The regional transport authorities are putting out a framework tender for their bus and rail depots. They're short of welders and want a six-axis arc welding robot arm, complete with wire feeder and torch, for frames and brackets. Plan on 600 a year. The tender asks for a 6 kg payload, 1,405 mm reach to the wrist centre and IP40. It also wants at least 300° of turn at the base, 150°/s on the three big axes, 300°/s on the wrist axes, and taught points repeated within 0.1 mm. It works behind a fence, in fume and spatter.

It bolts to anchors in the depots' floors, four M16 on a 300 mm square, and takes tools on an ISO 9409-1-40-4-M6 flange. Feeder and torch included, keep it under 170 kg for their hoists. They also run soft wire, so allow at most 1 m of torch cable between feeder and torch. Welding current must never find a way through the arm. A torch that's taken off and refitted has to put the wire back within 0.5 mm. Depot fitters must be able to change the arm's cable set with the robot bolted down, and the back-up batteries with the power on.

The lowest compliant bid wins, so aim for €9,000 to build, without the control cabinet and the 350 A welding source, which exist already. We're a machine builder with a milling shop and a small sheet shop. There's €40,000 for tooling, so nothing that needs long-run dies, and two fitters build each arm.

## Design

## What 6 kg at full stretch asks of the joints

The shoulder axis J2 stands 180 mm ahead of the base axis J1 and 415 mm up. The lower arm is 590 mm long. The wrist centre lies 625 mm ahead of the elbow axis J3 and 115 mm above it, so √(625² + 115²) = 635 mm away. Together that is 180 + 590 + 635 = 1,405 mm, with two links of similar length. The 115 mm lifts the forearm axis J4 clear of the 160 mm elbow barrel, so leads can leave its back end.

With estimated masses, J2 holds (14 × 0.28 + 22 × 0.66 + 7 × 1.10 + 4 × 1.25 + 6 × 1.33) kg m × 9.81 ≈ 380 N m. J3 holds about 125 N m. J4 and J5 each hold at most 10 kg × 0.10 m × 9.81 ≈ 10 N m with the payload centred at the flange.

| Axis | Needed, N m | Motor × ratio × efficiency | Reducer rating |
|---|---|---|---|
| J1 | no weight | 4.8 × 121 × 0.8 = 465 | 412 |
| J2 | 380 | 465 | 412 |
| J3 | 125 | 2.4 × 121 × 0.8 = 232 | 167 |
| J4 | 10 | 0.64 × 50 × 54/34 × 0.7 = 36 | 33 |
| J5 | 10 | 0.32 × 80 × 0.7 = 18 | 16 |
| J6 | 6, payload 100 mm off axis | 0.32 × 50 × 0.7 = 11 | 11 |

J1 takes J2's motor and reducer, which makes one purchase of 1,200 a year. J5 and J6 share a motor size, but J6's has an oil seal and sockets. J1's reducer bearing also takes about 480 N m of static tilt from arm and payload, plus the turntable's own, which its supplier must confirm.

## Five choices that set the layout

| Choice | Taken | Alternative, and why it loses |
|---|---|---|
| Feeder | on the elbow | on the turntable: 1.3 m from J2 to the flange at full stretch, over the 1 m of cable |
| J2 ratio | 121:1 | 81:1 gives 4.8 × 81 × 0.8 = 311 N m, below 380 |
| Lower arm | aluminium | iron adds about 10 kg × 0.28 m × 9.81 ≈ 27 N m and uses up nearly all of J2's margin |
| J4 motor | 44 mm beside the axis | on the axis it blocks the way for the wrist's leads |
| J5 motor | across the wrist, with a belt | in line with its reducer it stands at least 80 mm out of the wrist's side |

Putting the feeder on the forearm would also keep the cable short, but J4 would then swing it round with its gas hose and wire conduit.

## Hollow forearm, narrow wrist

Spur gears of 34 and 54 teeth, module 1, drive J4's hollow strain-wave reducer. A steel liner with a 16 mm bore carries the wrist's 13 mm sleeve through the fast input. A steel shaft carries the forearm on the reducer's crossed roller bearing and on a 75 × 95 × 10 ball bearing near the elbow's nose.

J5's motor sits on a slotted plate, and a 5 mm pitch belt at 130 mm centres drives the reducer in one side of the wrist fork. A ball bearing supports the hand on the other side. J6's motor lies inside the hand and drives its reducer directly.

## Leads that cross moving joints

In the base the harness lies in a U of about 82 mm radius round the pedestal, and it rolls along as J1 turns. Past J2 it hangs in a free length of 575 mm. The wrist's four leads twist with J4 over 450 mm, and a rubber grommet keeps the twist off their plugs. Two flat cables cross J5 as a clock spring of 2.5 turns.

## Keeping welding current out of the frame

The torch bracket stands on a 17 mm laminate spacer. Its screws run in laminate bushes, and no dowel goes right through the spacer. The feeder's case stands on 12 mm acetal insulators.

## Pieces for 600 a year without dies

Sand casting needs only patterns and core boxes; quotes for the seven castings must show if the tooling money covers them. It asks for 1° of draft and 3 mm of stock on milled faces. Iron stays where J2 doesn't lift it.

| Pieces | Material | Process |
|---|---|---|
| Base, turntable | ductile iron | sand cast, milled |
| Lower arm, elbow, forearm, wrist housing, hand | aluminium A356 | sand cast, machined |
| J4 shaft, liner, J5 stub, tool flange | steel C45 | turned, drilled |
| J4 gears | 16MnCr5 | turned, hobbed, hardened |
| Stops, harness bracket, loop hanger, slot cover, cable, motor and feeder plates | steel S235 | laser cut; folded, drilled or milled as needed |
| Connector box, lid, hatch cover, plug bracket | steel DC01 | laser cut; some folded, box welded |
| Wrist and hand covers | aluminium 5052 | laser cut |
| Hand nose, torch bracket, pulleys | aluminium 6061 | milled or turned |
| Torch spacer and bushes, socket cover | phenolic laminate | turned; cover milled |
| Feeder insulators and caps | acetal | turned |
| Flat-cable arbor and cup | PA12 | powder printed |
| Grommets, slot seal, gaskets | rubber CR, foam | cut from sheet |

Motors with brakes and absolute encoders, reducers, bearings, seals, belt, plugs, feeder and torch are bought. The reducers are ordered with our hole patterns.

## Stops at the ends of travel

J1 to J3 have lugs that lie flat on polyurethane buffers. At J2 the peak torque of 1,030 N m and up to 380 N m of weight act at 104 mm on two 20 mm buffers: 13,600 N / 628 mm² ≈ 22 MPa. Their maker must confirm that they bear it; they don't hold a blow at full speed. The controller brakes first; failing that, metal meets metal, and whether lugs, plates and dowels survive has still to be worked out.

## Building it and changing its cables

1. Bolt the J1 reducer under the turntable, lower both onto the pedestal and screw from below.
2. Feed the harness in through the base hatch, then fit the large motors, J2's reducer and the lower arm.
3. Build elbow and wrist on the bench, then join them to the arm.
4. Plug in, grease, close the covers and fit the torch.
5. Set each zero with a gauge pin through two reamed holes.

Whether two fitters manage this is to be tried on the first arm.

For a cable change, the turntable's 38 × 70 mm slot is turned over the hatch. The largest plugs are 37 mm thick, screw heads included, so the harness comes out with its plugs on. The two battery cells sit on the connector box's lid, whose leads have enough slack to tip it down while live. The 200 V contacts on the back of the lid's power socket would then lie bare beside the fitter's hand, so a cover of 2 mm laminate encloses them. The socket's four screws hold it, and the leads leave through close holes that keep fingers off. It comes and goes with the harness.

## Check against the brief

| Target | Verdict |
|---|---|
| 6 kg | missed as yet: the lower arm's fatigue margin is too thin, so it is to be strengthened, then tested; static drive torque not settled: with the payload centred at the flange J2 needs 380 of 410 N m by estimated masses, so the links must be weighed and, if too heavy, lightened; 100 mm further out J5 may need all of its 16 N m, so the buyer must name the offset |
| Reach 1,405 mm | met |
| Base turn 300° | met, 330° |
| 150 and 300°/s | to be tested: planned for 175 and 330°/s or more, which needs 3,500 to 5,000 rpm, above the motors' nominal 3,000, so their torque there must be confirmed first |
| Repeat within 0.1 mm | to be tested |
| Torch refit within 0.5 mm | met for the same torch: 0.02 mm of pin play over 52 mm gives about ±0.14 mm at the wire, 350 mm away |
| IP40 | not shown: 184 + 54 − 237 = 1 mm is open between turntable and base rim, no margin against the 1 mm test wire; to be narrowed or sealed. The pedestal's 12 mm hole for the 6 mm grease hose is also open to the 4 mm gap under the base, and needs a grommet. Then to be tested |
| Under 170 kg | met by estimate, 152 kg; to be weighed |
| Torch cable up to 1 m | about 0.75 m with its plug in the working pose; to be tested at the ends of wrist travel |
| Floor anchors, tool flange | met: four 18 mm holes on a 300 mm square; four M6 on a 40 mm circle, 50 mm pilot |
| No welding current in the arm | no metal path, but spatter could bridge the 2 mm bush flanges under the tool screws' washers: they need to be wider or covered; insulation to be tested |
| Cable and battery change | access provided; to be tried by a fitter, with the power socket's cover on |
| €9,000 | not costed, to be done before the bid; served by sand castings, sheet parts and shared drives |
| Tooling €40,000 | not costed; no long-run dies |

Weak spots, all still open:

- **Lower arm:** the window that lets the harness in opens the section. The wall there is 14 mm instead of 7. Stress is estimated at 39 MPa against a fatigue strength of about 45, so it goes on the fatigue rig first. That margin of 1.15 is too thin for a casting that could drop the arm on a fitter. Before release the wall round the window must be thickened on its outside, as the harness runs close behind it, until the stress leaves the margin usual for sand castings, and the stronger arm must pass on the rig. How thick has still to be worked out, with J1's side load and twist and J2's bending acting together on the open section; the 39 MPa can't simply be scaled by the wall, as twist loads such a section in another way than bending. The model still has the 14 mm wall here.
- **J2's forward end:** at 154° the elbow axis would lie 415 − 530 = −115 mm, below the floor. The controller therefore stops J2 at 115°, where the axis is 415 − 249 = 166 mm up and the elbow barrel, 80 mm in radius, stays clear. It also keeps feeder, forearm and torch off the floor. If it fails, the floor comes before the buffers, so J2's forward stop must be moved.
- **Harness:** J2 flexes the sleeve on about three of its diameters, so it is a wear part. Its life in flexing and spatter must be tested to set a change interval.
- **Torch cable:** it runs outside the arm and may limit J4 and J6 before their own ranges do. The limits must be measured and put to the buyer.

design.py (build123d, millimetres) builds the pieces and their assembly, and ends with product, the parts list, where each made piece names the folder of its shop programs. Its other words: bodies: what moves as one, the first standing still; joins: how the copies of a body hold; joints: a tree, each at 0 in the pose drawn; couples: gears, screws, belts and cables; cables: drawn only; order: each copy with the way it comes from, and how far; show: about six seconds of the product at work; stands: false if it is held, hung or bolted down; mounted: what a wall, door or bench holds; in_place: wound, tied or threaded where it sits; yearly: how many are made in a year; spec: the ratings, loads, sizes and flows of such a product; drives: what moves each axis; tools: tool points with their payload; unit: two parts of one bought reducer or screw; tolerances: datums, sizes and fits that matter, by piece. Part 1 of 5:

FILE: design.py
"""Six-axis arc welding robot, 6 kg, 1,405 mm reach, with wire feeder and torch."""
import math
from bisect import bisect
from dataclasses import dataclass
from functools import cache
from itertools import accumulate
from typing import NamedTuple

from build123d import *


# ---------------------------------------------------------------- axes and pose
J2_X, J2_Z = 180, 415
ARM_LENGTH = 590
ELBOW_OFFSET = 115
FOREARM_LENGTH = 625
FLANGE_X = 100
LEAN, RISE, DROOP = 31, 28, 91  # arm back from upright, forearm up from level, hand down from the forearm
J1_TRAVEL, J2_BACK, J2_AHEAD, J3_UP, J3_DOWN, J4_TRAVEL, J5_TRAVEL, J6_TRAVEL = 165, 75, 154, 170, 83, 180, 130, 360

WORLD = Location()
ARM = Pos(J2_X, 0, J2_Z) * Rot(0, -LEAN, 0)
ELBOW = ARM * Pos(0, 0, ARM_LENGTH) * Rot(0, LEAN - RISE, 0)
FORE = ELBOW * Pos(0, 0, ELBOW_OFFSET)
HAND = FORE * Pos(FOREARM_LENGTH, 0, 0) * Rot(0, DROOP, 0)

# ---------------------------------------------------------------- shop standards
DRAFT, STOCK, LEAD_IN, PLAY, TIGHT = 1, 3, 0.5, 0.04, 0.02
DRILL_POINT = 140
EDGE_BREAK = 0.3  # on the open edges of milled faces, which are drawn square
SEAL_LEAD = 20  # the angle of every edge that a seal passes
GASKET_T, GASKET_SEAT, GASKET_PLAY, GASKET_WEB = 1.5, 1, 0.3, 4  # foam in a recess: the cover seats on metal and squeezes it by a third
PITCH = {3: 0.5, 4: 0.7, 5: 0.8, 6: 1, 8: 1.25, 10: 1.5, 16: 2}
TAP_DRILL = {3: 2.5, 4: 3.3, 5: 4.2, 6: 5, 8: 6.8, 10: 8.5}
CLEARANCE = {3: 3.4, 4: 4.5, 5: 5.5, 6: 6.6, 8: 9, 16: 18}
CAP_HEAD = {3: (5.5, 2.5), 4: (7, 3), 5: (8.5, 4), 6: (10, 5), 8: (13, 6), 16: (24, 14)}  # ISO 4762: head, key
COUNTERSINK = 6.8  # for ISO 10642 M3
WASHER, LARGE_WASHER = (6.4, 12, 1.6), (6.4, 18, 1.6)  # ISO 7089 and ISO 7093, M6
GAUGE_D = 5
PIN_POSITION = 0.03  # the zone of the pilot and the pin's hole that meet a reducer's output
EYE_SEAT = 22  # for the collar of a DIN 580 M8 lifting eye
X, Y, Z = Vector(1, 0, 0), Vector(0, 1, 0), Vector(0, 0, 1)
FLIP = Rot(180, 0, 0)
ON_FLOOR = (Align.CENTER, Align.CENTER, Align.MIN)


def frame(origin, z, x=None):
    return Location(Plane(origin, x_dir=x or (Y if abs(z.X) > 0.9 else X), z_dir=z))


def ring(pcd, count, z=0, start=0, turn=WORLD):
    return [Rot(0, 0, start + 360 * k / count) * Pos(pcd / 2, 0, z) * turn for k in range(count)]


def corners(width, height):
    return [Pos(i * width / 2, j * height / 2, 0) for i, j in ((1, 1), (-1, 1), (-1, -1), (1, -1))]


def on(place, spots):
    return [place * spot for spot in spots]


def polar(radius, degrees):
    return radius * math.cos(math.radians(degrees)), radius * math.sin(math.radians(degrees))


class Drilled(NamedTuple):
    """Holes from their mouths along -z. With thread: tapped so deep, and d is the thread's size."""
    name: str
    at: list
    d: float
    depth: float
    thread: float = 0
    through: bool = False
    reamed: bool = False
    over: float = 0  # metal that stands above the mouth when it is drilled

    def cutter(self):
        r, floor = (TAP_DRILL[self.d] if self.thread else self.d) / 2, -self.depth
        steps = [(self.d / 2, -self.thread), (r, -self.thread)] if self.thread and not self.through else []
        r = self.d / 2 if self.through else r
        point = 0 if self.through else r / math.tan(math.radians(DRILL_POINT / 2))
        return revolved([(0, self.over), (self.d / 2, self.over), *steps, (r, floor), (0, floor - point)])


class Seat(NamedTuple):
    """Faces and bores from their floors along +z. size: a diameter, or (width, height, corner radius). A fit has a lead-in at its mouth."""
    name: str
    at: list
    size: object
    height: float
    cored: float = 0  # the diameter that is open before it is cut
    fit: bool = False
    island: float = 0  # the diameter of what stays standing in its middle

    def cutter(self):
        if isinstance(self.size, tuple):
            with BuildPart() as pocket:
                with BuildSketch():
                    RectangleRounded(*self.size)
                extrude(amount=self.height)
            return pocket.part
        r, top = self.size / 2, self.height
        mouth = [(r, top - LEAD_IN), (r + LEAD_IN, top)] if self.fit else [(r, top)]
        return revolved([(self.island / 2, 0), (r, 0), *mouth, (self.island / 2, top)])


class Bevel(NamedTuple):
    """The slanted mouth of a seat, from its face along -z. size: as of the seat. angle: from the axis."""
    name: str
    at: list
    size: object
    depth: float
    angle: float = 45

    def flare(self):
        return self.depth * math.tan(math.radians(self.angle))

    def cutter(self):
        if isinstance(self.size, tuple):
            with BuildPart() as mouth:
                with BuildSketch():
                    RectangleRounded(*(size + k * self.flare() for size, k in zip(self.size, (2, 2, 1))))
                extrude(amount=-self.depth, taper=self.angle)
            return mouth.part
        return revolved([(0, -self.depth), (self.size / 2, -self.depth), (self.size / 2 + self.flare(), 0), (0, 0)])


class Bolts(NamedTuple):
    """A pattern of screws. Each place lies on the face that is tapped, with z toward the head."""
    at: list
    m: int
    length: float
    grip: float
    kind: str = "ISO4762"

    def placed(self, place):
        return self._replace(at=on(place, self.at))

    def seen_from(self, place):
        return self.placed(place.inverse())

    def heads(self):
        return [spot * Pos(0, 0, self.grip) for spot in self.at]

    def tapped(self, name, wall=0):
        thread = math.ceil(self.length - self.grip + 1.5 * PITCH[self.m])
        return Drilled(name, self.at, self.m, wall, wall, True) if wall else Drilled(name, self.at, self.m, thread + 2 * PITCH[self.m], thread)

    def clearance(self, name, over=0):
        return Drilled(name, self.heads(), CLEARANCE[self.m], self.grip, through=True, over=over)

    def threads(self, depth=0):
        depth = depth or self.tapped("").thread
        return [thread(spot, self.m, depth) for spot in self.at]


class Pins(NamedTuple):
    """Dowels. Each place lies on the face that they are pressed into, with z toward the piece that slides on."""
    at: list
    d: float
    length: float
    sunk: float
    diamond: bool = False  # it only clocks: relieved along x, the line to the pilot or the round dowel

    def placed(self, place):
        return self._replace(at=on(place, self.at))

    def pressed(self, name):
        return Drilled(name, self.at, self.d, self.sunk + 1, reamed=True)

    def sliding(self, name, wall=0):
        return Drilled(name, [spot * FLIP for spot in self.at], self.d + TIGHT, wall or self.length - self.sunk + 1, through=bool(wall), reamed=True)


def gauge_hole(name, place, depth, through=False, d=GAUGE_D):
    """One of the pair of holes through which a gauge pin slides when a joint stands at its zero"""
    return Drilled(f"{name} gauge hole", [place], d, depth, through=through, reamed=True)


def thread(place, d, depth, male=False, pitch=0):
    return {"male": male, "d": d, "pitch": pitch or PITCH[d], "from": tuple(place.position), "to": tuple((place * Pos(0, 0, -depth)).position)}


def machine(*cuts):
    """Takes the cuts out of the part that is being built: the seats first, then their mouths, then the holes."""
    for kind in (Seat, Bevel, Drilled):
        if cutters := [cutter.moved(spot) for cut in cuts if isinstance(cut, kind) for cutter in [cut.cutter()] for spot in cut.at]:
            add(cutters, mode=Mode.SUBTRACT)


# ---------------------------------------------------------------- shapes
def chamfered(points):
    """A profile in which a point (r, z, c) is a corner broken by c."""
    out = []
    for k, p in enumerate(points):
        near = (points[k - 1], points[(k + 1) % len(points)]) if len(p) > 2 and p[2] else ()
        out += [tuple(a + (b - a) * p[2] / math.dist(p[:2], q[:2]) for a, b in zip(p[:2], q[:2])) for q in near] or [p[:2]]
    return out


def rounded(points):
    """The edges round a profile in which a point (x, y, r) is a corner rounded by r."""
    ends = []
    for k, p in enumerate(points):
        at, before, after = (Vector(q[0], q[1]) for q in (p, points[k - 1], points[(k + 1) % len(points)]))
        if len(p) > 2:
            a, b = (before - at).normalized(), (after - at).normalized()
            half = math.radians(a.get_angle(b)) / 2
            ends.append((at + a * (p[2] / math.tan(half)), at + (a + b).normalized() * (p[2] / math.sin(half) - p[2]), at + b * (p[2] / math.tan(half))))
        else:
            ends.append((at,))
    edges = []
    for corner, following in zip(ends, ends[1:] + ends[:1]):
        edges += [Edge.make_three_point_arc(*corner)] if len(corner) > 1 else []
        edges += [Edge.make_line(corner[-1], following[0])] if (corner[-1] - following[0]).length > 1e-6 else []
    return edges


def facing_up(face):
    return face if face.normal_at().Z > 0 else -face


def outline(points):
    turning = sum(a[0] * b[1] - a[1] * b[0] for a, b in zip(points, points[1:] + points[:1]))
    return facing_up(Face(Wire(rounded(points if turning > 0 else points[::-1]))))


def revolved(points, radii=False):
    """About Z, from points (r, z); a third number breaks that corner, or rounds it with radii."""
    profile = Plane.XZ * outline(points if radii else chamfered(points))
    with BuildPart() as part:
        revolve(profile, Axis.Z)
    return part.part


def disc(r, x=0, y=0):
    return Face(Wire.make_circle(r, Plane((x, y, 0))))


def oblong(x0, x1, y0, y1, r=0):
    return outline([(x, y, r) if r else (x, y) for x, y in ((x0, y0), (x1, y0), (x1, y1), (x0, y1))])


def sector(inner, outer, start, end, r=0):
    with BuildSketch() as sketch:
        with BuildLine():
            for radius in (inner, outer):
                CenterArc((0, 0), radius, start, end - start)
            for angle in (start, end):
                Line(polar(inner, angle), polar(outer, angle))
        make_face()
        if r:
            fillet(sketch.vertices(), r)
    return facing_up(sketch.face())


def two_circles(a, ra, b, rb):
    """The outline of a cord drawn taut round two circles."""
    way, turn = math.degrees(math.atan2(b[1] - a[1], b[0] - a[0])), math.degrees(math.acos((ra - rb) / math.dist(a, b)))
    rim = lambda c, r, angle: Vector(c) + Vector(polar(r, way + angle))
    with BuildSketch() as sketch:
        with BuildLine():
            ThreePointArc(rim(a, ra, turn), rim(a, ra, 180), rim(a, ra, -turn))
            Line(rim(a, ra, -turn), rim(b, rb, -turn))
            ThreePointArc(rim(b, rb, -turn), rim(b, rb, 0), rim(b, rb, turn))
            Line(rim(b, rb, turn), rim(a, ra, turn))
        make_face()
    return facing_up(sketch.face())


def prism(face, z0, z1, plane=Plane.XY):
    return Solid.extrude(plane * (Pos(0, 0, z0) * face), plane.z_dir * (z1 - z0))


def across(face, y0, y1):
    """A side outline (x, z), drawn straight from y0 to y1."""
    return prism(face, -y1, -y0, Plane.XZ)


def drafted(face, up, down=0, edges=(0, 0), plane=Plane.XZ):
    """An outline on the parting, drawn both ways with the pattern's draft. edges: the radii round its two ends."""
    halves = []
    for depth, radius, side in zip((up, down), edges, (1, -1)):
        if depth:
            with BuildPart() as half:
                extrude(face, depth, taper=DRAFT)
                if radius:
                    fillet(max(half.faces(), key=lambda f: abs(f.center().Z)).edges(), radius)
            halves.append(half.part if half.part.center().Z * side > 0 else half.part.mirror(Plane.XY))
    return (halves[0].fuse(halves[1]) if up and down else halves[0]).moved(plane.location)


def seal_lead(r, z, length):
    """The end of a shaft at z over which a seal slides, as points toward that end. length is negative for an end that points to -z."""
    return [(r, z - length), (r - abs(length) * math.tan(math.radians(SEAL_LEAD)), z)]


def rod(d, z0, z1, place=WORLD, mode=Mode.ADD):
    with Locations(place * Pos(0, 0, z0)):
        Cylinder(d / 2, z1 - z0, align=ON_FLOOR, mode=mode)


def block(x0, x1, y0, y1, z0, z1, mode=Mode.ADD):
    with Locations((x0, y0, z0)):
        Box(x1 - x0, y1 - y0, z1 - z0, align=Align.MIN, mode=mode)


def section(x, y0, y1, z0, z1, n, slope):
    """The outline across X at x, parted at z = 0. n: 2 is an ellipse, 6 nearly square; one for each half."""
    y, half, edges = (y0 + y1) / 2, (y1 - y0) / 2, []
    for high, power in zip((z1, z0), n):
        lean, turns = slope * abs(high), [k * math.pi / 400 for k in range(401)]
        rise = [abs(math.sin(t)) ** (2 / power) if 0 < k < 400 else 0 for k, t in enumerate(turns)]
        fine = [Vector(x, y + (half - lean * r) * math.copysign(abs(math.cos(t)) ** (2 / power), math.cos(t)), high * r) for t, r in zip(turns, rise)]
        run = [0, *accumulate((b - a).length for a, b in zip(fine, fine[1:]))]
        spots = [(bisect(run, s := run[-1] * k / 12) - 1, s) for k in range(1, 12)]
        points = [fine[0], *(fine[i] + (fine[i + 1] - fine[i]) * ((s - run[i]) / (run[i + 1] - run[i])) for i, s in spots), fine[-1]]
        ways = [Vector(0, -lean, way * high).normalized() * (run[-1] / 12) for way in (1, -1)]
        edges.append(Edge.make_spline(points, ways, parameters=list(range(13)), scale=False))
    return Wire(edges)


def lofted(rows, at=Plane.XY, count=14):
    """A smooth solid along X through rows (x, y0, y1, z0, z1, n above, n below), on curves that never overshoot them."""
    steps = [b[0] - a[0] for a, b in zip(rows, rows[1:])]
    rates = [[(v - u) / h for u, v in zip(a, b)] for a, b, h in zip(rows, rows[1:], steps)]
    slopes = [rates[0], *([2 * p * q / (p + q) if p * q > 0 else 0 for p, q in zip(a, b)] for a, b in zip(rates, rates[1:])), rates[-1]]
    wires = []
    for i in range(count):
        s, k = i * sum(steps) / (count - 1), 0
        while k < len(steps) - 1 and s > steps[k]:
            s, k = s - steps[k], k + 1
        t, h = s / steps[k], steps[k]
        r = [(1 + 2 * t) * (1 - t) ** 2 * a + t * (1 - t) ** 2 * h * p + t * t * (3 - 2 * t) * b + t * t * (t - 1) * h * q for a, b, p, q in zip(rows[k], rows[k + 1], slopes[k], slopes[k + 1])]
        wires.append(at * section(*r[:5], r[5:], math.tan(math.radians(1.5 * DRAFT))))
    return Solid.make_loft(wires)


# ================================================================ bought drives
class Key(NamedTuple):
    """DIN 6885 A, lying on +x of a shaft."""
    width: float
    height: float
    length: float
    shaft: float
    sunk: float
    middle: float

    def place(self):
        return frame((self.shaft / 2 - self.sunk, 0, self.middle), X, Z)

    def top(self):
        return self.shaft / 2 - self.sunk + self.height + 0.3


def make_key(key):
    with BuildPart() as part:
        with BuildSketch():
            SlotOverall(key.length, key.width)
        extrude(amount=key.height)
    return part.part


def key_seat(key):
    add(key.place() * make_key(key), mode=Mode.SUBTRACT)


def keyway(key, z0, z1):
    block(0, key.top(), -key.width / 2 - PLAY / 2, key.width / 2 + PLAY / 2, z0, z1, Mode.SUBTRACT)


class Plug(NamedTuple):
    thread: float
    pitch: float
    engaged: float
    d: float
    length: float


class Servo(NamedTuple):
    """z = 0 on the flange, the shaft toward +z. Stator, brake and encoder end at the depths given."""
    side: float
    flange: float
    pilot: float
    spigot: float
    pcd: float
    m: int
    shaft: float
    reach: float
    end_screw: int
    stator: float
    brake: float
    encoder: float
    key: Key
    plugs: tuple  # for power and for the encoder; a small motor has flying leads or latching sockets instead
    power_socket: tuple
    encoder_socket: tuple
    seal: tuple = ()

    def bolts(self, length):
        return Bolts(ring(self.pcd, 4, 0, 45, FLIP), self.m, length, self.flange)

    def sockets(self):
        return [frame((x, 0, -z), X, Z) for x, z in filter(None, (self.power_socket, self.encoder_socket))]

    def seal_place(self):
        """The open side faces the grease."""
        return Pos(0, 0, self.spigot) * FLIP


# On each motor the power plug and the encoder plug differ in size, so neither goes into the other's socket.
ELBOW_PLUGS = LARGE_PLUG, LARGE_ENCODER_PLUG = Plug(26, 1.5, 8, 36, 58), Plug(22, 1.5, 8, 34, 58)
STRAIGHT_PLUGS = MIDDLE_PLUG, SMALL_PLUG = Plug(16, 1, 6, 20, 32), Plug(12, 1, 6, 14.5, 34)
LARGE_MOTOR = Servo(130, 12, 110, 5, 145, 8, 22, 55, 6, 118, 164, 201, Key(6, 6, 40, 22, 3.5, 31), ELBOW_PLUGS, (93, 87), (67, 183))
J3_MOTOR = Servo(80, 8, 70, 3, 90, 5, 19, 35, 5, 88, 122, 150, Key(6, 6, 22, 19, 3.5, 21), STRAIGHT_PLUGS, (46, 72), (42, 136))
J4_MOTOR = Servo(60, 7, 50, 3, 70, 4, 14, 30, 5, 72, 104, 132, Key(5, 5, 16, 14, 3, 20), STRAIGHT_PLUGS, (36, 56), (33, 118), (14, 24, 7))
# Servo motors of the 40 frame come with a 3 mm key in their 8 mm shaft.
WRIST_MOTOR = Servo(40, 5, 30, 2.5, 46, 3, 8, 25, 3, 62, 84, 100, Key(3, 3, 12, 8, 1.8, 17), (), (21, 54), ())
J6_MOTOR = WRIST_MOTOR._replace(power_socket=(), seal=(8, 18, 5))  # the same motor with an oil seal, and sockets in place of leads


def motor_outline(motor):
    with BuildSketch() as sketch:
        RectangleRounded(min(motor.side, 124), min(motor.side, 124), motor.side / 8)
        with PolarLocations(motor.pcd / 2 + motor.m / 2, 4, 45):
            Circle(CAP_HEAD[motor.m][0] / 2 + motor.m / 2 + 0.5, mode=Mode.SUBTRACT)
        Circle(motor.pcd / 2 + motor.m / 2, mode=Mode.INTERSECT)
    return sketch.sketch


@cache
def make_motor(motor):
    side = motor_outline(motor)
    with BuildPart() as part:
        with BuildSketch():
            RectangleRounded(motor.side, motor.side, motor.side / 10)
        extrude(amount=-motor.flange)
        extrude(side, -motor.stator)
        add(revolved([(0, 0), (motor.pilot / 2 - PLAY / 2, 0), (motor.pilot / 2 - PLAY / 2, motor.spigot, LEAD_IN), (0, motor.spigot)]))
        for socket in motor.sockets()[:1]:
            rod(motor.plugs[0].d + 2 if motor.plugs else 12, motor.side / 3 - socket.position.X, 0, socket)
            if motor.plugs:
                rod(motor.plugs[0].thread, -motor.plugs[0].engaged - 1, 0, socket, Mode.SUBTRACT)
        if motor.seal:
            rod(motor.seal[1], 0, motor.seal[2], motor.seal_place(), Mode.SUBTRACT)
        rod(motor.shaft + 2 * PLAY, -motor.stator, motor.spigot, mode=Mode.SUBTRACT)
        rod(motor.side / 2 + 1, -0.85 * motor.stator, -0.15 * motor.stator, mode=Mode.SUBTRACT)
        machine(motor.bolts(0).clearance("flange"))
    return part.part


@cache
def make_rotor(motor):
    r, core, brake_disc = motor.shaft / 2, motor.side / 4, (motor.stator + motor.brake) / 2
    front, back = -0.15 * motor.stator - PLAY, -0.85 * motor.stator + PLAY
    with BuildPart() as part:
        add(revolved([(0, motor.reach), (r - 0.01, motor.reach, LEAD_IN), (r - 0.01, motor.spigot), (r, motor.spigot), (r, front), (core, front), (core, back), (r, back), (r, 2 - brake_disc),
                      (1.3 * core, 2 - brake_disc), (1.3 * core, -2 - brake_disc), (r, -2 - brake_disc), (r, -motor.brake - 3), (0.8 * core, -motor.brake - 3), (0.8 * core, -motor.brake - 5), (0, -motor.brake - 5)]))
        key_seat(motor.key)
        rod(motor.end_screw, motor.reach - 2.5 * motor.end_screw, motor.reach, mode=Mode.SUBTRACT)
    return part.part


@cache
def make_brake(motor):
    side, middle = Pos(0, 0, -motor.stator) * motor_outline(motor), -(motor.stator + motor.brake) / 2
    with BuildPart() as part:
        extrude(side, motor.stator - motor.brake)
        rod(motor.shaft + 1, -motor.brake, -motor.stator, mode=Mode.SUBTRACT)
        rod(0.65 * motor.side + 1, middle - 2.3, middle + 2.3, mode=Mode.SUBTRACT)
    return part.part


@cache
def make_encoder(motor):
    r = min(0.46 * motor.side, 50)
    with BuildPart() as part:
        add(revolved([(0, -motor.brake), (r, -motor.brake), (r, -motor.encoder, r / 8), (0, -motor.encoder)], True))
        rod(0.5 * motor.side, -motor.brake - 8, -motor.brake, mode=Mode.SUBTRACT)
        if motor.plugs:
            plug = motor.plugs[1]
            with Locations(motor.sockets()[1] * Pos(0, 0, 0.3 * motor.side - motor.encoder_socket[0])):
                Box(motor.encoder - motor.brake - 4, plug.d + 2, motor.encoder_socket[0] - 0.3 * motor.side, align=ON_FLOOR)
            rod(plug.thread, -plug.engaged - 1, 0, motor.sockets()[1], Mode.SUBTRACT)
    return part.part


PLUG_TAIL = 84  # to the end of the rubber boot


@cache
def make_plug(plug):
    r = plug.d / 2
    with BuildPart() as part:
        rod(plug.thread, -plug.engaged, 0)
        if plug in ELBOW_PLUGS:  # MS3108; the coupling nut, which alone turns, is drawn in one with the elbow
            add(revolved([(0, 0), (r, 0, 1), (r, 14, 1), (r - 3, 14), (r - 3, 18), (r - 1, 18), (r - 1, 28, 1), (0, 28)]))
            with BuildLine(Plane.XZ):
                FilletPolyline((0, 20), (0, plug.length), (30, plug.length), radius=15)
            with BuildSketch(Plane.XY.offset(20)):
                Circle(r - 5)
            sweep()
            add(frame((0, 0, plug.length), X) * revolved([(0, 22), (r - 2, 22, 1), (r - 2, 32), (r, 32, 1), (r, 42, 1), (10, 42), (8, PLUG_TAIL, 1), (0, PLUG_TAIL)]))
            with Locations(*ring(plug.d + 1, 12, 7)):
                Cylinder(1.5, 14, mode=Mode.SUBTRACT)
            for way in (1, -1):  # the screws of the elbow's halves, and the ears of the cable clamp
                rod(11, r - 4, r + 0.5, frame((0, 0, 23), Y * way))
                rod(7, -7, 7, frame((37, 0, plug.length + way * (r - 0.5)), Y))
        else:
            add(revolved([(0, 0), (r, 0), (r, 0.5 * plug.length, 0.5), (0.8 * r, 0.5 * plug.length), (0.7 * r, plug.length), (0, plug.length)]))
    return part.part


# The wrist's leads end in latching sockets, which snap into a bracket; z = 0 on its face, +z toward the plug
POWER_INSERT, ENCODER_INSERT = (8.5, 6.5), (7, 4.5)  # six poles at 2.5 pitch, eight at 1.5
LATCH_WALL, LATCH_BARB, LATCH_MOUTH, LATCH_BACK, LATCH_PLUG_LENGTH, PLUG_BRACKET_T = 1, 0.5, 9, 8, 18, 1.5


def insert_outline(insert, more=0):
    """One corner is cut off as the key."""
    x, y = (size / 2 + more for size in insert)
    return outline([(x, y), (-x, y), (-x, 1.5 - y), (1.5 - x, -y), (x, -y)])


def barb(root, z0, z1, turn):
    """It rises from z0 to its square face at z1."""
    return Rot(0, 0, turn) * across(outline([(root - 0.2, z0), (root, z0), (root + LATCH_BARB, z1), (root - 0.2, z1)]), -1.2, 1.2)


def latch_room(insert, place=WORLD):
    """The room for a plug, and the window for its barb."""
    add([place * prism(insert_outline(insert), 0, LATCH_MOUTH), place * prism(oblong(0, insert[0] / 2 + 2 * LATCH_WALL, -1.5, 1.5), 3, 6.5)], mode=Mode.SUBTRACT)


def make_latch_socket(insert):
    x, y = (size / 2 + LATCH_WALL for size in insert)
    with BuildPart() as part:
        block(-x, x, -y, y, -LATCH_BACK, LATCH_MOUTH)
        block(-x - 1.5, x + 1.5, -y, y, -PLUG_BRACKET_T - 1.5, -PLUG_BRACKET_T)
        add([barb(y, 3, 0, turn) for turn in (90, -90)])
        latch_room(insert)
    return part.part


J6_LATCHES = [(insert, frame((x, 25.5, -22), -Z, Y)) for insert, x in ((POWER_INSERT, -4), (ENCODER_INSERT, 5))]  # on top of the motor, under the hand's cover
J6_SOCKET_BLOCK = (-9.5, 9.5, 19, 31, -31, -16)


def make_j6_motor():
    with BuildPart() as part:
        add(make_motor(J6_MOTOR))
        block(*J6_SOCKET_BLOCK)
        for insert, place in J6_LATCHES:
            latch_room(insert, place)
    return part.part


def make_latch_plug(insert):
    top = insert[0] / 2 - PLAY
    with BuildPart() as part:
        add(prism(insert_outline(insert, -PLAY), 0, LATCH_PLUG_LENGTH))
        block(top - 1.8, top - 0.8, -insert[1], insert[1], 1.5, LATCH_PLUG_LENGTH, Mode.SUBTRACT)
        add(barb(top, 3.5, 6.5, 0))
    return part.part


class Bearing(NamedTuple):
    bore: float
    outside: float
    width: float
    race: float  # where the inner ring ends
    z: float = 0

    def track(self, more):
        """The face between the rings. The balls are drawn as a ridge of the inner ring"""
        r, low, high = self.race / 2 + more, 0.3 * self.width - more, 0.7 * self.width + more
        return [(r, 0), (r, low), (r + 1, low), (r + 1, high), (r, high), (r, self.width)]

    def inner(self):
        return revolved([*self.track(0), (self.bore / 2, self.width), (self.bore / 2, 0)])

    def outer(self):
        return revolved([*self.track(PLAY), (self.outside / 2, self.width, 0.3), (self.outside / 2, 0, 0.3)])


@dataclass(eq=False)
class Cycloid:
    """z = 0 on the output face, +z toward the motor. The case's flange runs from nose to face."""
    od: float
    pilot: float
    output: float
    nose: float
    face: float
    length: float
    case: Bolts
    carrier: Bolts
    dowel: Pins
    motor: Servo
    motor_z: float
    sleeve: float
    seal: tuple
    clock: float = 0
    ratio: int = 121

    def motor_place(self):
        return frame((0, 0, self.motor_z), -Z, -X) * Rot(0, 0, self.clock)

    def end_screw(self):
        return Bolts([Pos(0, 0, self.motor.reach)], self.motor.end_screw, 16, 6).placed(self.motor_place())

    def seal_place(self):
        return Pos(0, 0, self.motor_z - self.motor.spigot - 1 - self.seal[2])

    def ring_place(self):
        return Pos(0, 0, self.face + 6)

    def housing_cuts(self, name, barrel):
        """The seats that a casting needs for this reducer, its seal and its motor."""
        motor, lip = self.motor, self.motor.spigot + 1
        return [Seat(f"{name} reducer face", [Pos(0, 0, self.face) * FLIP], 2 * barrel + 2, 2 * STOCK, self.pilot - 2 * STOCK),
                Seat(f"{name} reducer bore", [Pos(0, 0, self.length + 1) * FLIP], self.pilot, self.length + 1 - self.face, self.pilot - 2 * STOCK - 1, True),
                Bevel(f"{name} O-ring lead-in", [Pos(0, 0, self.face) * FLIP], self.pilot, O_RING_LEAD, SEAL_LEAD),
                self.case.tapped(f"{name} case screws"),
                Seat(f"{name} motor pilot", [Pos(0, 0, self.motor_z - lip)], motor.pilot, lip, self.seal[1] - 12, True),
                Seat(f"{name} seal bore", [self.seal_place()], self.seal[1], self.seal[2], self.seal[1] - 12, True),
                Seat(f"{name} gear passage", [Pos(0, 0, self.motor_z - 26)], self.sleeve + 9, 17, self.seal[1] - 12),
                motor.bolts(MOTOR_SCREW[motor]).placed(self.motor_place()).tapped(f"{name} motor screws")]


def placed(place, cuts):
    return [cut._replace(at=on(place, cut.at)) for cut in cuts]


MOTOR_SCREW = {LARGE_MOTOR: 25, J3_MOTOR: 18, J4_MOTOR: 14}
O_RING_CORD, O_RING_GROOVE = 2.5, (2, 3.3)  # squeezed by 20 %
O_RING_LEAD, O_RING_STRETCH = 3, 2  # the mouth is 1.2 wider than the ring, which is stretched by 1.3 to 1.7 % in its groove
THIN_CORD, THIN_SEAT = 1.5, 1.2
FACE_RING = 35  # seals the grease in a carrier's bore against the output screws
OUTPUT_SUNK = 2.5
# The reducers are ordered with these hole patterns, which are not those of the stock sizes.
LARGE_REDUCER = Cycloid(190, 160, 132, 32, 54, 76, Bolts(ring(175, 36, 54, 5, FLIP), 6, 35, 22), Bolts(ring(110, 18, 0, 0, FLIP), 8, 35, 22), Pins(ring(80, 1, 0, 0, FLIP), 8, 16, 8, diamond=True),
                        LARGE_MOTOR, 161, 40, (40, 55, 8))
J3_REDUCER = Cycloid(150, 124, 102, 29, 47, 65, Bolts(ring(137, 16, 47, 0, FLIP), 6, 30, 18), Bolts(ring(86, 18, 0, 0, FLIP), 6, 35, 24), Pins(ring(60, 1, 0, 0, FLIP), 6, 12, 6, diamond=True),
                     J3_MOTOR, 110, 32, (32, 47, 7), 30)


@cache
def make_cycloid_case(unit):
    r, pilot, bore, groove = unit.od / 2, unit.pilot / 2 - PLAY / 2, unit.output / 2 + PLAY, unit.ring_place().position.Z
    deep, wide = O_RING_GROOVE
    with BuildPart() as part:
        add(revolved([(bore, 4), (pilot, 4, 2), (pilot, unit.nose), (r, unit.nose, 1), (r, unit.face), (pilot, unit.face), (pilot, groove - wide / 2), (unit.pilot / 2 - deep, groove - wide / 2),
                      (unit.pilot / 2 - deep, groove + wide / 2), (pilot, groove + wide / 2), (pilot, unit.length, 1), (bore, unit.length), (bore, unit.face), (bore - 6, unit.face), (bore - 6, unit.nose), (bore, unit.nose)]))
        machine(unit.case.clearance("case"))
    return part.part


@cache
def make_cycloid_carrier(unit):
    r = unit.output / 2 - PLAY / 2
    with BuildPart() as part:
        add(revolved([(10.5, 0), (r, 0, LEAD_IN), (r, unit.nose - PLAY), (r - 6, unit.nose - PLAY), (r - 6, unit.face + PLAY), (r, unit.face + PLAY), (r, unit.length), (10.5, unit.length, 1)]))
        machine(unit.carrier.tapped("output"), unit.dowel.pressed("dowel"))
    return part.part


@cache
def make_input_gear(unit):
    """In its motor's frame. It comes with the reducer, bored for the motor."""
    motor, tip = unit.motor, unit.motor_z - 10
    with BuildPart() as part:
        add(revolved([(motor.shaft / 2, motor.spigot + 1, LEAD_IN), (unit.sleeve / 2, motor.spigot + 1), (unit.sleeve / 2, motor.reach + 6, 2), (10, motor.reach + 6), (10, tip, 1), (5.5, tip), (5.5, motor.reach + 6),
                      (CLEARANCE[motor.end_screw] / 2, motor.reach + 6), (CLEARANCE[motor.end_screw] / 2, motor.reach), (motor.shaft / 2, motor.reach)]))
        keyway(motor.key, 0, motor.reach)
    return part.part


@dataclass(eq=False)
class StrainWave:
    """z = 0 on the output face, +z toward the input. The output ring runs in a crossed roller bearing in the case."""
    od: float
    output: float
    proud: float
    flange: tuple
    length: float
    case: Bolts
    carrier: Bolts
    dowel: Pins
    hollow: float
    wave: float
    ratio: int
    bearings: tuple = ()  # of the input, one on each side of the wave generator; without them the motor's shaft carries it

    def back_wall(self):
        return min([self.length - 3, *(bearing.z for bearing in self.bearings[1:])])


WRIST_DOWEL = (3, 8)  # pressed into the link on the bench; it slides into the reducer, whose bearing never takes the press's force
J4_REDUCER = StrainWave(90, 70, 3, (18, 32), 32, Bolts(ring(83, 12, 32, 15, FLIP), 3, 20, 14), Bolts(ring(62, 12, 0, 0, FLIP), 3, 12, 7), Pins(ring(62, 1, 0, 15), *WRIST_DOWEL, 4, diamond=True), 21, 48, 50,
                        (Bearing(25, 37, 7, 28.8, 5.5), Bearing(35, 47, 7, 39, 32)))  # 6805 and 6807
J5_REDUCER = StrainWave(62, 42, 5.5, (12.5, 26.5), 26.5, Bolts(ring(56, 8, 12.5, 22.5), 3, 20, 14), Bolts(ring(26, 8, 0, 0, FLIP), 4, 8, 4), Pins(ring(30, 1, 0, 22.5), *WRIST_DOWEL, 4), 0, 36, 80,
                        (Bearing(8, 16, 5, 10.6, 7.5), Bearing(10, 22, 6, 13.8, 20.5)))  # 688 and 6900
J6_REDUCER = StrainWave(62, 42, 2, (4, 26.5), 26.5, Bolts(ring(56, 8, 26.5, 22.5, FLIP), 3, 28, 22.5), Bolts(ring(18, 8, 0, 0, FLIP), 3, 6, 2.5), Pins(ring(32, 1), *WRIST_DOWEL, 4), 0, 36, 50)
J6_GAUGE_R = 28  # a hole through the J6 case takes its dowel behind and the gauge pin in front
J4_INPUT_D, J4_INPUT_END = 30, 66
J4_INPUT_KEY = Key(4, 4, 14, J4_INPUT_D, 2.5, J4_INPUT_END - 10)
J5_INPUT_KEY = WRIST_MOTOR.key._replace(middle=37)
J6_MOTOR_Z = 36.5
WAVE_Z = 13


@cache
def make_wave_case(unit):
    r, nose, bore, wall = unit.od / 2 - PLAY / 2, min(unit.output / 2 + 4, 38.5), unit.output / 2 + PLAY, unit.back_wall()
    with BuildPart() as part:
        add(revolved([(bore, unit.proud), (nose, unit.proud), (nose, unit.flange[0]), (r, unit.flange[0], LEAD_IN), (r, unit.length, LEAD_IN), (unit.wave / 2 - 4, unit.length), (unit.wave / 2 - 4, wall),
                      (bore, wall), (bore, 10), (bore - 1.5, 10), (bore - 1.5, 7), (bore, 7)]))
        for rear in unit.bearings[1:]:
            rod(rear.outside + 9, wall, rear.z + rear.width)
            rod(rear.outside, wall, rear.z + rear.width, mode=Mode.SUBTRACT)
        machine(unit.case.clearance("case"))
    return part.part


def make_j6_wave_case():
    with BuildPart() as part:
        add(make_wave_case(J6_REDUCER))
        rod(WRIST_DOWEL[0] + TIGHT, 0, J6_REDUCER.length, Pos(J6_GAUGE_R, 0, 0), Mode.SUBTRACT)
    return part.part


@cache
def make_wave_output(unit):
    """The output ring with the flexspline's cup."""
    r, cup, lip = unit.output / 2 - PLAY / 2, unit.wave / 2 + PLAY, unit.back_wall() - 1
    middle = [(unit.hollow / 2, WAVE_Z - PLAY)] if unit.hollow else [(5, WAVE_Z - PLAY), (5, 6), (0, 6)]
    with BuildPart() as part:
        add(revolved([(unit.hollow / 2, 0), (r, 0, LEAD_IN), (r, 7 - PLAY), (r - 1.5, 7 - PLAY), (r - 1.5, 10 + PLAY), (r, 10 + PLAY), (r, WAVE_Z), (cup + 1, WAVE_Z), (cup + 1, lip), (cup, lip),
                      (cup, WAVE_Z - PLAY), *middle]))
        for front in unit.bearings[:1]:
            rod(front.outside, front.z - 0.5, WAVE_Z, mode=Mode.SUBTRACT)
        machine(unit.carrier.tapped("output"), unit.dowel.sliding("dowel"))
    return part.part


def make_input_shaft(unit, shoulder, d, end, key):
    """The wave generator on a shaft of its own, with a seat for the wheel or pulley."""
    (front, rear), cam = unit.bearings, unit.back_wall() - 0.5
    with BuildPart() as part:
        add(revolved([(unit.hollow / 2, front.z), (front.bore / 2, front.z, 0.3), (front.bore / 2, front.z + front.width), (front.race / 2, front.z + front.width), (front.race / 2, WAVE_Z),
                      (unit.wave / 2, WAVE_Z, LEAD_IN), (unit.wave / 2, cam), (rear.race / 2, cam), (rear.race / 2, rear.z), (rear.bore / 2, rear.z), (rear.bore / 2, shoulder),
                      (d / 2 - 0.01, shoulder), (d / 2 - 0.01, end, LEAD_IN), (unit.hollow / 2, end)]))
        key_seat(key)
    return part.part


def make_j4_wave_generator():
    return make_input_shaft(J4_REDUCER, J4_INPUT_END - 20, J4_INPUT_D, J4_INPUT_END, J4_INPUT_KEY)


def make_j5_wave_generator():
    return make_input_shaft(J5_REDUCER, J5_REDUCER.length + 0.5, WRIST_MOTOR.shaft, 44.5, J5_INPUT_KEY)


def make_j6_wave_generator():
    shaft_end, r, cam, hub = J6_MOTOR_Z - WRIST_MOTOR.reach, J6_REDUCER.wave / 2, J6_REDUCER.back_wall() - PLAY, J6_REDUCER.length + 2
    with BuildPart() as part:
        add(revolved([(0, WAVE_Z), (r, WAVE_Z, LEAD_IN), (r, cam), (r - 4 - PLAY, cam), (r - 4 - PLAY, hub), (0, hub)]))
        rod(9, shaft_end - 2, WAVE_Z)
        rod(WRIST_MOTOR.shaft, shaft_end, J6_MOTOR_Z, mode=Mode.SUBTRACT)
        rod(CLEARANCE[3], 0, shaft_end, mode=Mode.SUBTRACT)
        keyway(WRIST_MOTOR.key, WAVE_Z + 0.3, J6_MOTOR_Z)
    return part.part


# ================================================================ standard parts
@cache
def make_screw(kind, m, length):
    head, key = CAP_HEAD.get(m, (m, m / 2))
    shank = [(0, -length), (m / 2, -length, min(0.12 * m, 0.6))]
    top, key, profile = {"ISO4762": (m, key, [(m / 2, 0), (head / 2, 0), (head / 2, m, 0.07 * m), (0, m)]),
                         "ISO7380": (0.55 * m, 0.6 * m, [(m / 2, 0), (0.95 * m, 0), (0.95 * m, 0.09 * m), (0.86 * m, 0.22 * m), (0.4 * m, 0.55 * m), (0, 0.55 * m)]),
                         "ISO10642": (0, 2, [(m / 2, -0.62 * m), (1.12 * m, 0), (0, 0)]),
                         "ISO4026": (0, m / 2, [(m / 2, 0), (0, 0)])}[kind]
    with BuildPart() as part:
        add(revolved(shank + profile))
        with BuildSketch(Plane.XY.offset(top)):
            RegularPolygon(key / 2, 6, major_radius=False)
        extrude(amount=-0.45 * m, mode=Mode.SUBTRACT)
    return part.part


@cache
def make_ring(bore, outside, width):
    """A washer, a bush, a standoff or, without a bore, a dowel."""
    edge = 0 if bore else outside / 10
    with BuildPart() as part:
        add(revolved([(bore / 2, 0), (outside / 2, 0, edge), (outside / 2, width, edge), (bore / 2, width)]))
    return part.part


# A diamond pin's shank is m6 and its head g6, with lands a fifth of its diameter wide: it takes up 0.07 each way along x
DIAMOND_LAND, DIAMOND_UNDER = 0.2, 0.01


@cache
def make_diamond_pin(d, length, shank):
    head, half_land = (d - DIAMOND_UNDER) / 2, DIAMOND_LAND * d / 2
    y = math.sqrt(head ** 2 - half_land ** 2)
    with BuildPart() as part:
        add(revolved([(0, 0), (d / 2, 0, d / 10), (d / 2, shank), (head, shank), (head, length, d / 10), (0, length)]))
        with BuildSketch(Plane.XY.offset(shank)):
            add(outline([(d, y), (half_land, y), (0.35 * d, 0), (half_land, -y), (d, -y)]))
            mirror(about=Plane.YZ)
        extrude(amount=length - shank, mode=Mode.SUBTRACT)
    return part.part


@cache
def make_lip_seal(shaft, outside, width):
    lip, r = shaft / 2 - 0.15, outside / 2 + TIGHT
    with BuildPart() as part:
        add(revolved([(r, 0, LEAD_IN), (r, width), (lip + 1, width), (lip + 1, 4), (lip, 2), (lip + 1, 1), (lip + 2.5, 1), (lip + 2.5, width - 1.5), (r - 1.5, width - 1.5), (r - 1.5, 0)]))
    return part.part


def o_ring_bore(unit):
    return unit.pilot - 2 * O_RING_GROOVE[0]


@cache
def make_o_ring(bore, cord=O_RING_CORD):
    with BuildPart() as part:
        Torus((bore + cord) / 2, cord / 2)
    return part.part


def make_v_ring(shaft, outside, width):
    """Drawn into the shaft that it is stretched over; its lip at z = 0, drawn a little into the face that it wipes."""
    bore, r = shaft / 2 - 0.5, outside / 2
    with BuildPart() as part:
        add(revolved([(bore, width), (r, width), (r, width - 3.5), (bore + 1.6, width - 4.2), (r, 0.4), (r - 0.4, -0.2), (bore, width - 4.7)]))
    return part.part


def face_ring_seat(*outputs):
    return Seat("O-ring seat", [output * Pos(0, 0, -O_RING_GROOVE[0]) for output in outputs], FACE_RING + 2 * O_RING_CORD, O_RING_GROOVE[0])


BASE_BUFFER, BUFFER, BUFFER_STUD = (25, 10), (20, 10), 8


def buffer_studs(places):
    return Bolts(places, 6, BUFFER_STUD, 0)


def make_buffer(d, height):
    with BuildPart() as part:
        add(revolved([(0, 0), (d / 2, 0), (d / 2 - 1, height, 2), (0, height)], True))
        rod(6, -BUFFER_STUD, 0)
    return part.part


# The leads of J1 to J6 and of the feeder fill 61 % of the braided sleeve through J1. J2's leave before the narrower sleeve, which the rest fill to 65 %
POWER_LEADS, ENCODER_LEADS, FEEDER_LEAD_D = (9, 9, 7, 6, 5, 5), (5, 5, 5, 5, 4, 4), 6
FEEDER_SIGNAL_D = 4  # the cores of the feed motor's encoder and of the collision switch
LOOP_D, SLEEVE_D, WRIST_SLEEVE_D, TORCH_CABLE_D, SWITCH_LEAD_D = 28, 24, 13, 23, 4
CLIP_TAB, SLIT = 2, 0.4


class Clip(NamedTuple):
    """Rubber-lined P-clip, closed on its leads: its screw on z, the leads along y."""
    d: float
    reach: float
    m: int
    width: float

    def centre(self):
        return frame((-self.reach, 0, self.d / 2 + 3), Y)


LOOP_CLIP, SLEEVE_CLIP = Clip(LOOP_D, 25, 6, 16), Clip(SLEEVE_D, 25, 6, 16)


def make_clip(clip):
    half = clip.width / 2
    with BuildPart() as part:
        rod(clip.d + 6, -half, half, clip.centre())
        block(-clip.reach, half, 1 - half, half - 1, 0, CLIP_TAB)
        rod(clip.d, -half, half, clip.centre(), Mode.SUBTRACT)
        rod(CLEARANCE[clip.m], 0, CLIP_TAB, mode=Mode.SUBTRACT)
    return part.part


TIE_WIDTH, TIE_T, TIE_HEAD = 5, 1.3, 6
LEAD_OFFSET = (TORCH_CABLE_D + SWITCH_LEAD_D) / 2


def make_tie(d, beside=0):
    """Drawn tight round a cable along z, and round a thin one that lies beside it toward +x."""
    loop = lambda more: two_circles((0, 0), d / 2 + more, ((d + beside) / 2, 0), beside / 2 + more) if beside else disc(d / 2 + more)
    with BuildPart() as part:
        add(prism(loop(TIE_T), -TIE_WIDTH / 2, TIE_WIDTH / 2))
        block(-d / 2 - TIE_HEAD, 0, -TIE_HEAD / 2, TIE_HEAD / 2, -TIE_HEAD / 2, TIE_HEAD / 2)
        add(prism(loop(0), -TIE_HEAD, TIE_HEAD), mode=Mode.SUBTRACT)
    return part.part


def make_nut(m, key, height):
    with BuildPart() as part:
        with BuildSketch():
            RegularPolygon(key / 2, 6, major_radius=False)
            Circle(m / 2, mode=Mode.SUBTRACT)
        extrude(amount=height)
    return part.part


LUG_T, LUG_REACH, LUG_BARREL = 1, 17, 4.5


def make_earth_lug():
    """Ring terminal for M5, its barrel along y."""
    with BuildPart() as part:
        rod(10, 0, LUG_T)
        block(-2, 2, 0, LUG_REACH, 0, LUG_T)
        rod(LUG_BARREL, LUG_REACH - 8, LUG_REACH, frame((0, 0, LUG_BARREL / 2 + 0.2), Y))
        rod(5.3, 0, LUG_T, mode=Mode.SUBTRACT)
    return part.part


HOSE_D, PUSH_IN, NIPPLE = 6, Plug(8, 1.25, 10, 13, 18), Plug(8, 1.25, 12, 13, 14)


def make_grease_fitting(fitting):
    with BuildPart() as part:
        with BuildSketch():
            RegularPolygon(fitting.d / 2, 6, major_radius=False)
        extrude(amount=5)
        rod(fitting.thread, -fitting.engaged, 0)
        rod(11 if fitting is PUSH_IN else 6.5, 5, fitting.length)
        rod(4, -fitting.engaged, fitting.length, mode=Mode.SUBTRACT)
    return part.part


def make_clinch_nut():
    with BuildPart() as part:
        add(revolved([(2.5, -0.9), (3.2, -0.9), (3.2, 0), (4.35, 0), (4.35, 2), (2.5, 2)]))
    return part.part


# ================================================================ base
FOOT, FOOT_T, FOOT_WAIST, FOOT_EAR, FOOT_RELIEF = 177, 24, 152, 120, 4
ANCHOR_PITCH = 300
DRUM_R, DRUM_TOP, DRUM_WALL = 138, 237, 9
PEDESTAL_Z, PEDESTAL_FOOT = 184, 90
NECK_X, NECK_Y, NECK_TOP = -175, 100, 177
DUCT_Y, DUCT_Z = 76, (48, 162)
STOP_Y, STOP_TOP, MARK_X = 14, 212, 139
J1_GAUGE = (-146, -8)
FRONT_PAD, FRONT_PAD_H, FRONT_PAD_PITCH = (130, 151.5, -24, 24, 6), 6, 30
BOX_Z, BOX_DEPTH, BOX_T, BOX_BEND, BOX_RETURN = (33, 177), 87, 1.5, 1.5, 20
BOX_H = BOX_Z[1] - BOX_Z[0]
LID_T, MARK_T, MARK_PITCH = 3, 2, 14
DRUM_BORE = 256
LOOP_BAND_R, LOOP_BAND_T, LOOP_BAND_Z, LOOP_BAND_TAB = DRUM_BORE / 2 - 0.2, 1.5, (175, 236.5), 12  # lines the drum where the harness moves with the table
# A hatch in the drum's far side, open to the rim. With the table's slot over it, the harness goes in and out with its plugs on
HATCH_W, HATCH_SILL, HATCH_Y, HATCH_LAP, HATCH_T, HATCH_RIB = 70, 130, 131, (18, 10), 2, (28, 58, 115, 138.5)
HATCH_COVER = (HATCH_W + 2 * HATCH_LAP[0], DRUM_TOP - HATCH_SILL + HATCH_LAP[1])

J1_UNIT = Pos(0, 0, PEDESTAL_Z)
BOX = frame((NECK_X, 0, sum(BOX_Z) / 2), -X, -Y)
LID = BOX * Pos(0, 0, BOX_DEPTH)
ANCHORS = Bolts(corners(ANCHOR_PITCH, ANCHOR_PITCH), 16, FOOT_T - 2, FOOT_T - 2)  # M16x50 into anchors in the floor, drawn down to the floor only
J1_OUTPUT = LARGE_REDUCER.carrier.placed(J1_UNIT)
J1_DRAIN, HOSE_Z = Pos(0, 0, PEDESTAL_Z - J1_OUTPUT.grip) * FLIP, 120  # grease is pumped in by a hose from the lid, and drives the old out at the tub's open plug
BASE_CLIP = Bolts([frame((-99, 0, 94), -X, Z)], 6, 10, CLIP_TAB)  # takes the pull of the J1 loop
BOX_EARTH = Bolts([BOX * Pos(-87, 0, 0)], 5, 10, BOX_T + LUG_T)
BOX_BOLTS = Bolts(on(BOX, corners(174, 80)), 6, 12, BOX_T)
LID_BOLTS = Bolts(on(LID * Pos(0, 0, -BOX_T), corners(170, BOX_H - 22)), 5, 8, BOX_T + LID_T, "ISO7380")
MARKS = [frame((MARK_X, 0, 181), X, Z), frame((-163, 0, STOP_TOP), Z)]
MARK_HOLES = [Pos(way * MARK_PITCH / 2, 0, 0) for way in (1, -1)]
MARK_BOLTS = Bolts([mark * hole for mark in MARKS for hole in MARK_HOLES], 4, 8, MARK_T)
EARTH_BOLT = Bolts([frame((MARK_X, 0, 61), X)], 6, 8, 0)
J1_BUFFERS = buffer_studs([frame((-163, way * STOP_Y, 199), Y * way) for way in (1, -1)])
FOOT_PADS = [Pos(-123, way * 120, 43) for way in (1, -1)]
HATCH = frame((0, HATCH_Y, DRUM_TOP - HATCH_COVER[1] / 2), Y)
HATCH_BOLTS = Bolts(corners(HATCH_W + 20, HATCH_COVER[1] - 30), 5, 10, HATCH_T, "ISO7380")

BASE_CUTS = [
    Seat("feet", [spot * FLIP for spot in ANCHORS.at], (76, 76, 12), STOCK + 1),
    Seat("drum rim", [Pos(0, 0, DRUM_TOP)], 2 * DRUM_R + 18, STOCK + 1, 2 * (DRUM_R - DRUM_WALL) - 14),
    Seat("band bore", [Pos(0, 0, LOOP_BAND_Z[0])], DRUM_BORE, DRUM_TOP - LOOP_BAND_Z[0], 2 * (DRUM_R - DRUM_WALL) - 10, island=2 * PEDESTAL_FOOT),
    Bevel("rim's edge", [Pos(0, 0, DRUM_TOP)], DRUM_BORE, 1),
    Seat("hatch face", [HATCH * Pos(0, -5, 0)], (HATCH_COVER[0] + 16, HATCH_COVER[1] + 22, 11), 3 * STOCK),
    Seat("hatch", [frame((0, HATCH_Y - 15, HATCH_SILL + 60), Y)], (HATCH_W, 120, 11), 15),
    HATCH_BOLTS.placed(HATCH).tapped("hatch screws", 14),
    Seat("pedestal", [J1_UNIT * Pos(0, 0, OUTPUT_SUNK)], 156, STOCK + 1),
    Seat("J1 output pilot", [J1_UNIT], LARGE_REDUCER.output, OUTPUT_SUNK, fit=True),
    face_ring_seat(J1_UNIT),
    LARGE_REDUCER.dowel.placed(J1_UNIT).sliding("J1 dowel"),
    gauge_hole("J1", Pos(*J1_GAUGE, STOP_TOP), 10),
    Seat("J1 screw seats", J1_OUTPUT.heads(), 15, STOCK + 1),
    Seat("drain seat", [J1_DRAIN], 18, STOCK + 1),
    J1_OUTPUT.clearance("J1 output screws"),
    Drilled("grease drain", [J1_UNIT], PUSH_IN.thread, J1_OUTPUT.grip, J1_OUTPUT.grip, True),
    Drilled("hose hole", [frame((-82, 0, HOSE_Z), -X)], 2 * HOSE_D, 16, through=True),
    Seat("clip boss", BASE_CLIP.at, 22, STOCK + 1),
    BASE_CLIP.tapped("clip screw"),
    Seat("anchor seats", ANCHORS.heads(), 30, STOCK),
    ANCHORS.clearance("anchors"),
    Drilled("locating holes", [frame((146, way * FRONT_PAD_PITCH / 2, FOOT_RELIEF), -Z) for way in (1, -1)], 6, FOOT_T + FRONT_PAD_H - FOOT_RELIEF, through=True, reamed=True),
    Seat("box face", [BOX], (2 * NECK_Y + 54, BOX_H + 20, 12), 2 * STOCK + 3),
    BOX_BOLTS.tapped("box screws"),
    BOX_EARTH.tapped("box earth screw"),
    Seat("front mark face", [frame((MARK_X, 0, 130), X, Z)], (170, 28, 12), 2 * STOCK),
    Seat("rear mark face", [MARKS[1]], (42, 56, 9), STOCK + 1),
    MARK_BOLTS.tapped("zero marks"),
    EARTH_BOLT.tapped("earth screw"),
    Seat("buffer seats", J1_BUFFERS.at, BASE_BUFFER[0] + 3, 2 * STOCK),
    J1_BUFFERS.tapped("J1 buffers"),
    Seat("lifting pads", FOOT_PADS, EYE_SEAT, 12),
    Drilled("lifting threads", FOOT_PADS, 8, 20, 17)]
BASE_PARTING = Plane.XY.offset(FOOT_T)


@cache
def base_body():
    ear = [(FOOT_WAIST, 70, 60), (FOOT, FOOT_EAR, 20), (FOOT, FOOT, 22), (FOOT_EAR, FOOT, 20), (70, FOOT_WAIST, 60)]
    foot = outline([(*tuple(Vector(x, y).rotate(Axis.Z, turn))[:2], r) for turn in (0, 90, 180, 270) for x, y, r in ear])
    pads = [oblong(x - 26, x + 24, y - 26, y + 24, 16).rotate(Axis.Z, turn) for x, y in [(ANCHOR_PITCH / 2, ANCHOR_PITCH / 2)] for turn in (0, 90, 180, 270)]
    flare = outline([(-NECK_Y - 32, FOOT_T - 1), (NECK_Y + 32, FOOT_T - 1), (NECK_Y + 31, 45, 2), (NECK_Y + 3, 45, 22), (NECK_Y, NECK_TOP, 5), (-NECK_Y, NECK_TOP, 5), (-NECK_Y - 3, 45, 22), (-NECK_Y - 31, 45, 2)])
    neck = prism(flare, NECK_X - 10, -60, Plane.YZ) & drafted(oblong(NECK_X - STOCK - 3, -108, -140, 140), 160, 1, plane=BASE_PARTING)
    with BuildPart() as part:
        add(drafted(foot, 0, FOOT_T - FOOT_RELIEF, (0, 2), BASE_PARTING))
        add([drafted(pad, 0, FOOT_T + STOCK, (0, 2), BASE_PARTING) for pad in pads])
        taper = (DRUM_TOP + STOCK - FOOT_T) * math.tan(math.radians(DRAFT))
        add(revolved([(0, FOOT_T - 2), (DRUM_R + 4, FOOT_T - 2), (DRUM_R + 4, FOOT_T), (DRUM_R, FOOT_T, 3.5), (DRUM_R - taper, DRUM_TOP + STOCK), (0, DRUM_TOP + STOCK)], True))
        add(neck)
        add(drafted(oblong(-130, -85, -NECK_Y + 0.5, NECK_Y - 0.5, 4), NECK_TOP - FOOT_T - 1, edges=(4, 0), plane=BASE_PARTING))
        add(drafted(oblong(NECK_X - STOCK - 2, -125, -STOP_Y - 5, STOP_Y + 5, 5), STOP_TOP + 2 - FOOT_T, plane=BASE_PARTING))
        add(drafted(oblong(125, MARK_X + 5, -12, 12, 5), 205 - FOOT_T, edges=(1.5, 0), plane=BASE_PARTING))
        add(drafted(oblong(*FRONT_PAD), FRONT_PAD_H, plane=BASE_PARTING))
        add([drafted(oblong(*sorted(way * x for x in HATCH_RIB[:2]), *HATCH_RIB[2:], 6), DRUM_TOP + 2 - FOOT_T, plane=BASE_PARTING) for way in (1, -1)])
    return part.part


@cache
def base_room():
    """The ring in which the harness loops, and the duct to the connector box"""
    top, inner = PEDESTAL_Z + OUTPUT_SUNK + STOCK, DRUM_R - DRUM_WALL
    with BuildPart() as part:
        add(revolved([(0, top), (75, top, 2), (75, 155, 30), (96, 17, 6), (inner, 17, 6), (inner - 4, DRUM_TOP + STOCK), (0, DRUM_TOP + STOCK)], True))
        add(prism(oblong(-DUCT_Y, DUCT_Y, *DUCT_Z, 12), NECK_X - 10, -98, Plane.YZ))
        add(BASE_CLIP.at[0] * revolved([(0, STOCK), (9, STOCK), (11, -20), (0, -20)]), mode=Mode.SUBTRACT)
    return part.part


def pedestal_room():
    """The hollow from which the J1 output screws are driven"""
    top = PEDESTAL_Z - J1_OUTPUT.grip - 2
    return revolved([(0, 0), (PEDESTAL_FOOT, 0), (65, top, 3), (0, top)], True)


def make_base():
    with BuildPart() as part:
        add(base_body())
        add([base_room(), pedestal_room()], mode=Mode.SUBTRACT)
        machine(*BASE_CUTS)
    return part.part


def make_hatch_cover():
    with BuildPart() as part:
        with BuildSketch():
            RectangleRounded(*HATCH_COVER, 5)
        extrude(amount=HATCH_T)
        machine(HATCH_BOLTS.clearance("screws"))
    return part.part


# The band's ends meet at one side of the hatch. Its tab hangs in the hatch, keeps it from creeping round, and draws it out.
LOOP_BAND_GAP, LOOP_BAND_TAB_ANGLE = 1, 29
LOOP_BAND_AT = Rot(0, 0, 90 - LOOP_BAND_TAB_ANGLE / 2) * Pos(0, 0, LOOP_BAND_Z[0])


def make_loop_band():
    radii = LOOP_BAND_R - LOOP_BAND_T, LOOP_BAND_R
    with BuildPart() as part:
        add(prism(sector(*radii, 0, 360 - LOOP_BAND_GAP), 0, LOOP_BAND_Z[1] - LOOP_BAND_Z[0]))
        add(prism(sector(*radii, 0, LOOP_BAND_TAB_ANGLE), -LOOP_BAND_TAB, 0))
    return part.part


BOX_WINDOW = (2 * DUCT_Y, DUCT_Z[1] - DUCT_Z[0], 12)
BOX_SIDES = [frame((way * (NECK_Y - BOX_T), 0, BOX_DEPTH / 2), X * way) for way in (1, -1)]  # TIG welded all along the three walls
CLINCH_HOLE, STANDOFF_D, STANDOFF_H = 6.4, 4.2, 8
BOX_CUTS = [Drilled("clinch nuts", on(Pos(0, 0, BOX_T), LID_BOLTS.seen_from(BOX).at), CLINCH_HOLE, BOX_T, through=True)]


def folded(points, t, r):
    """The section of a bent sheet from its outer line; every corner turns left."""
    inward = [Vector(a[1] - b[1], b[0] - a[0]).normalized() * t for a, b in zip(points, points[1:])]
    shifts = [inward[0], *(a + b for a, b in zip(inward, inward[1:])), inward[-1]]
    inner = [(p[0] + s.X, p[1] + s.Y) for p, s in zip(points, shifts)]
    bent = lambda line, radius: [line[0], *((*p, radius) for p in line[1:-1]), line[-1]]
    return outline(bent(points, r + t) + bent(inner, r)[::-1])


def make_connector_box():
    w, h = NECK_Y - BOX_T, BOX_H / 2
    with BuildPart() as part:
        add(prism(folded([(BOX_RETURN - h, BOX_DEPTH), (-h, BOX_DEPTH), (-h, 0), (h, 0), (h, BOX_DEPTH), (h - BOX_RETURN, BOX_DEPTH)], BOX_T, BOX_BEND), -w, w, Plane.YZ))
        machine(Seat("window", [WORLD], BOX_WINDOW, BOX_T), BOX_BOLTS.seen_from(BOX).clearance("screws"), BOX_EARTH.seen_from(BOX).clearance("earth"), *BOX_CUTS)
    return part.part


def make_box_side():
    with BuildPart() as part:
        with BuildSketch():
            RectangleRounded(BOX_H, BOX_DEPTH, BOX_T + BOX_BEND)
        extrude(amount=BOX_T)
    return part.part


class Socket(NamedTuple):
    """MS3102, mounted from behind the lid, so that it comes off with its leads on. pins: the circle, count and size of each ring of contacts."""
    x: float
    d: float
    side: float
    pitch: float
    m: int
    screw: float
    pins: tuple
    cover: float = 0  # the flange of a cover that the screws hold on its back

    def place(self):
        return Pos(self.x, 0, -SOCKET_FLANGE)

    def bolts(self):
        return Bolts(on(Pos(0, 0, SOCKET_FLANGE) * FLIP, corners(self.pitch, self.pitch)), self.m, self.screw, SOCKET_FLANGE + self.cover)


SOCKET_COVER_T, SOCKET_LEAD_PCD = 2, 24
# Shell 32 for power and shell 28 for the signals, so that the cabinet's two cables can't be swapped
SOCKETS = POWER_SOCKET, SIGNAL_SOCKET = (Socket(-66, 50.8, 57.2, 44.5, 4, 8, ((36, 17, 1.6), (25, 11, 1.6), (13, 7, 2.4)), SOCKET_COVER_T),
                                         Socket(-6, 44.5, 50.8, 39.7, 3, 6, ((30, 18, 1.6), (20, 12, 1.6), (10, 6, 1.6), (0, 1, 1.6))))
SOCKET_FLANGE, SOCKET_BACK, SOCKET_FRONT = 3, 18, 22
SOCKET_BOLTS = [socket.bolts().placed(socket.place()) for socket in SOCKETS]
NIPPLE_AT, NIPPLE_NUT = Pos(-39, -42, LID_T), (8, 13, 6.8)
STUD_AT, STUD, STUD_NUT = Pos(-70, 42, LID_T) * FLIP, (5, 12), (5, 8, 6.2)  # the lid's earth
BOARD_SIZE, BOARD_T, BOARD_PITCH, BOARD_HOLE, BOARD_PLUG_X = (66, 84), 1.6, (58, 76), 3.2, 26
CELL_X, CELL_Y, HOLDER_PITCH = -9, 14, 16.95  # two holders for 2/3 A cells
BOARD = Pos(57, 0, LID_T - STANDOFF_H) * FLIP
BOARD_BOLTS = Bolts(on(BOARD, corners(*BOARD_PITCH)), 3, 6, BOARD_T)
STANDOFFS = [spot * Pos(0, 0, -STANDOFF_H) for spot in BOARD_BOLTS.at]
LID_CUTS = [*(bolts.tapped("socket screws", LID_T) for bolts in SOCKET_BOLTS), Drilled("standoffs", [spot * FLIP for spot in STANDOFFS], STANDOFF_D, LID_T, through=True),
            Drilled("earth stud", [STUD_AT * FLIP], STUD[0], LID_T, through=True)]
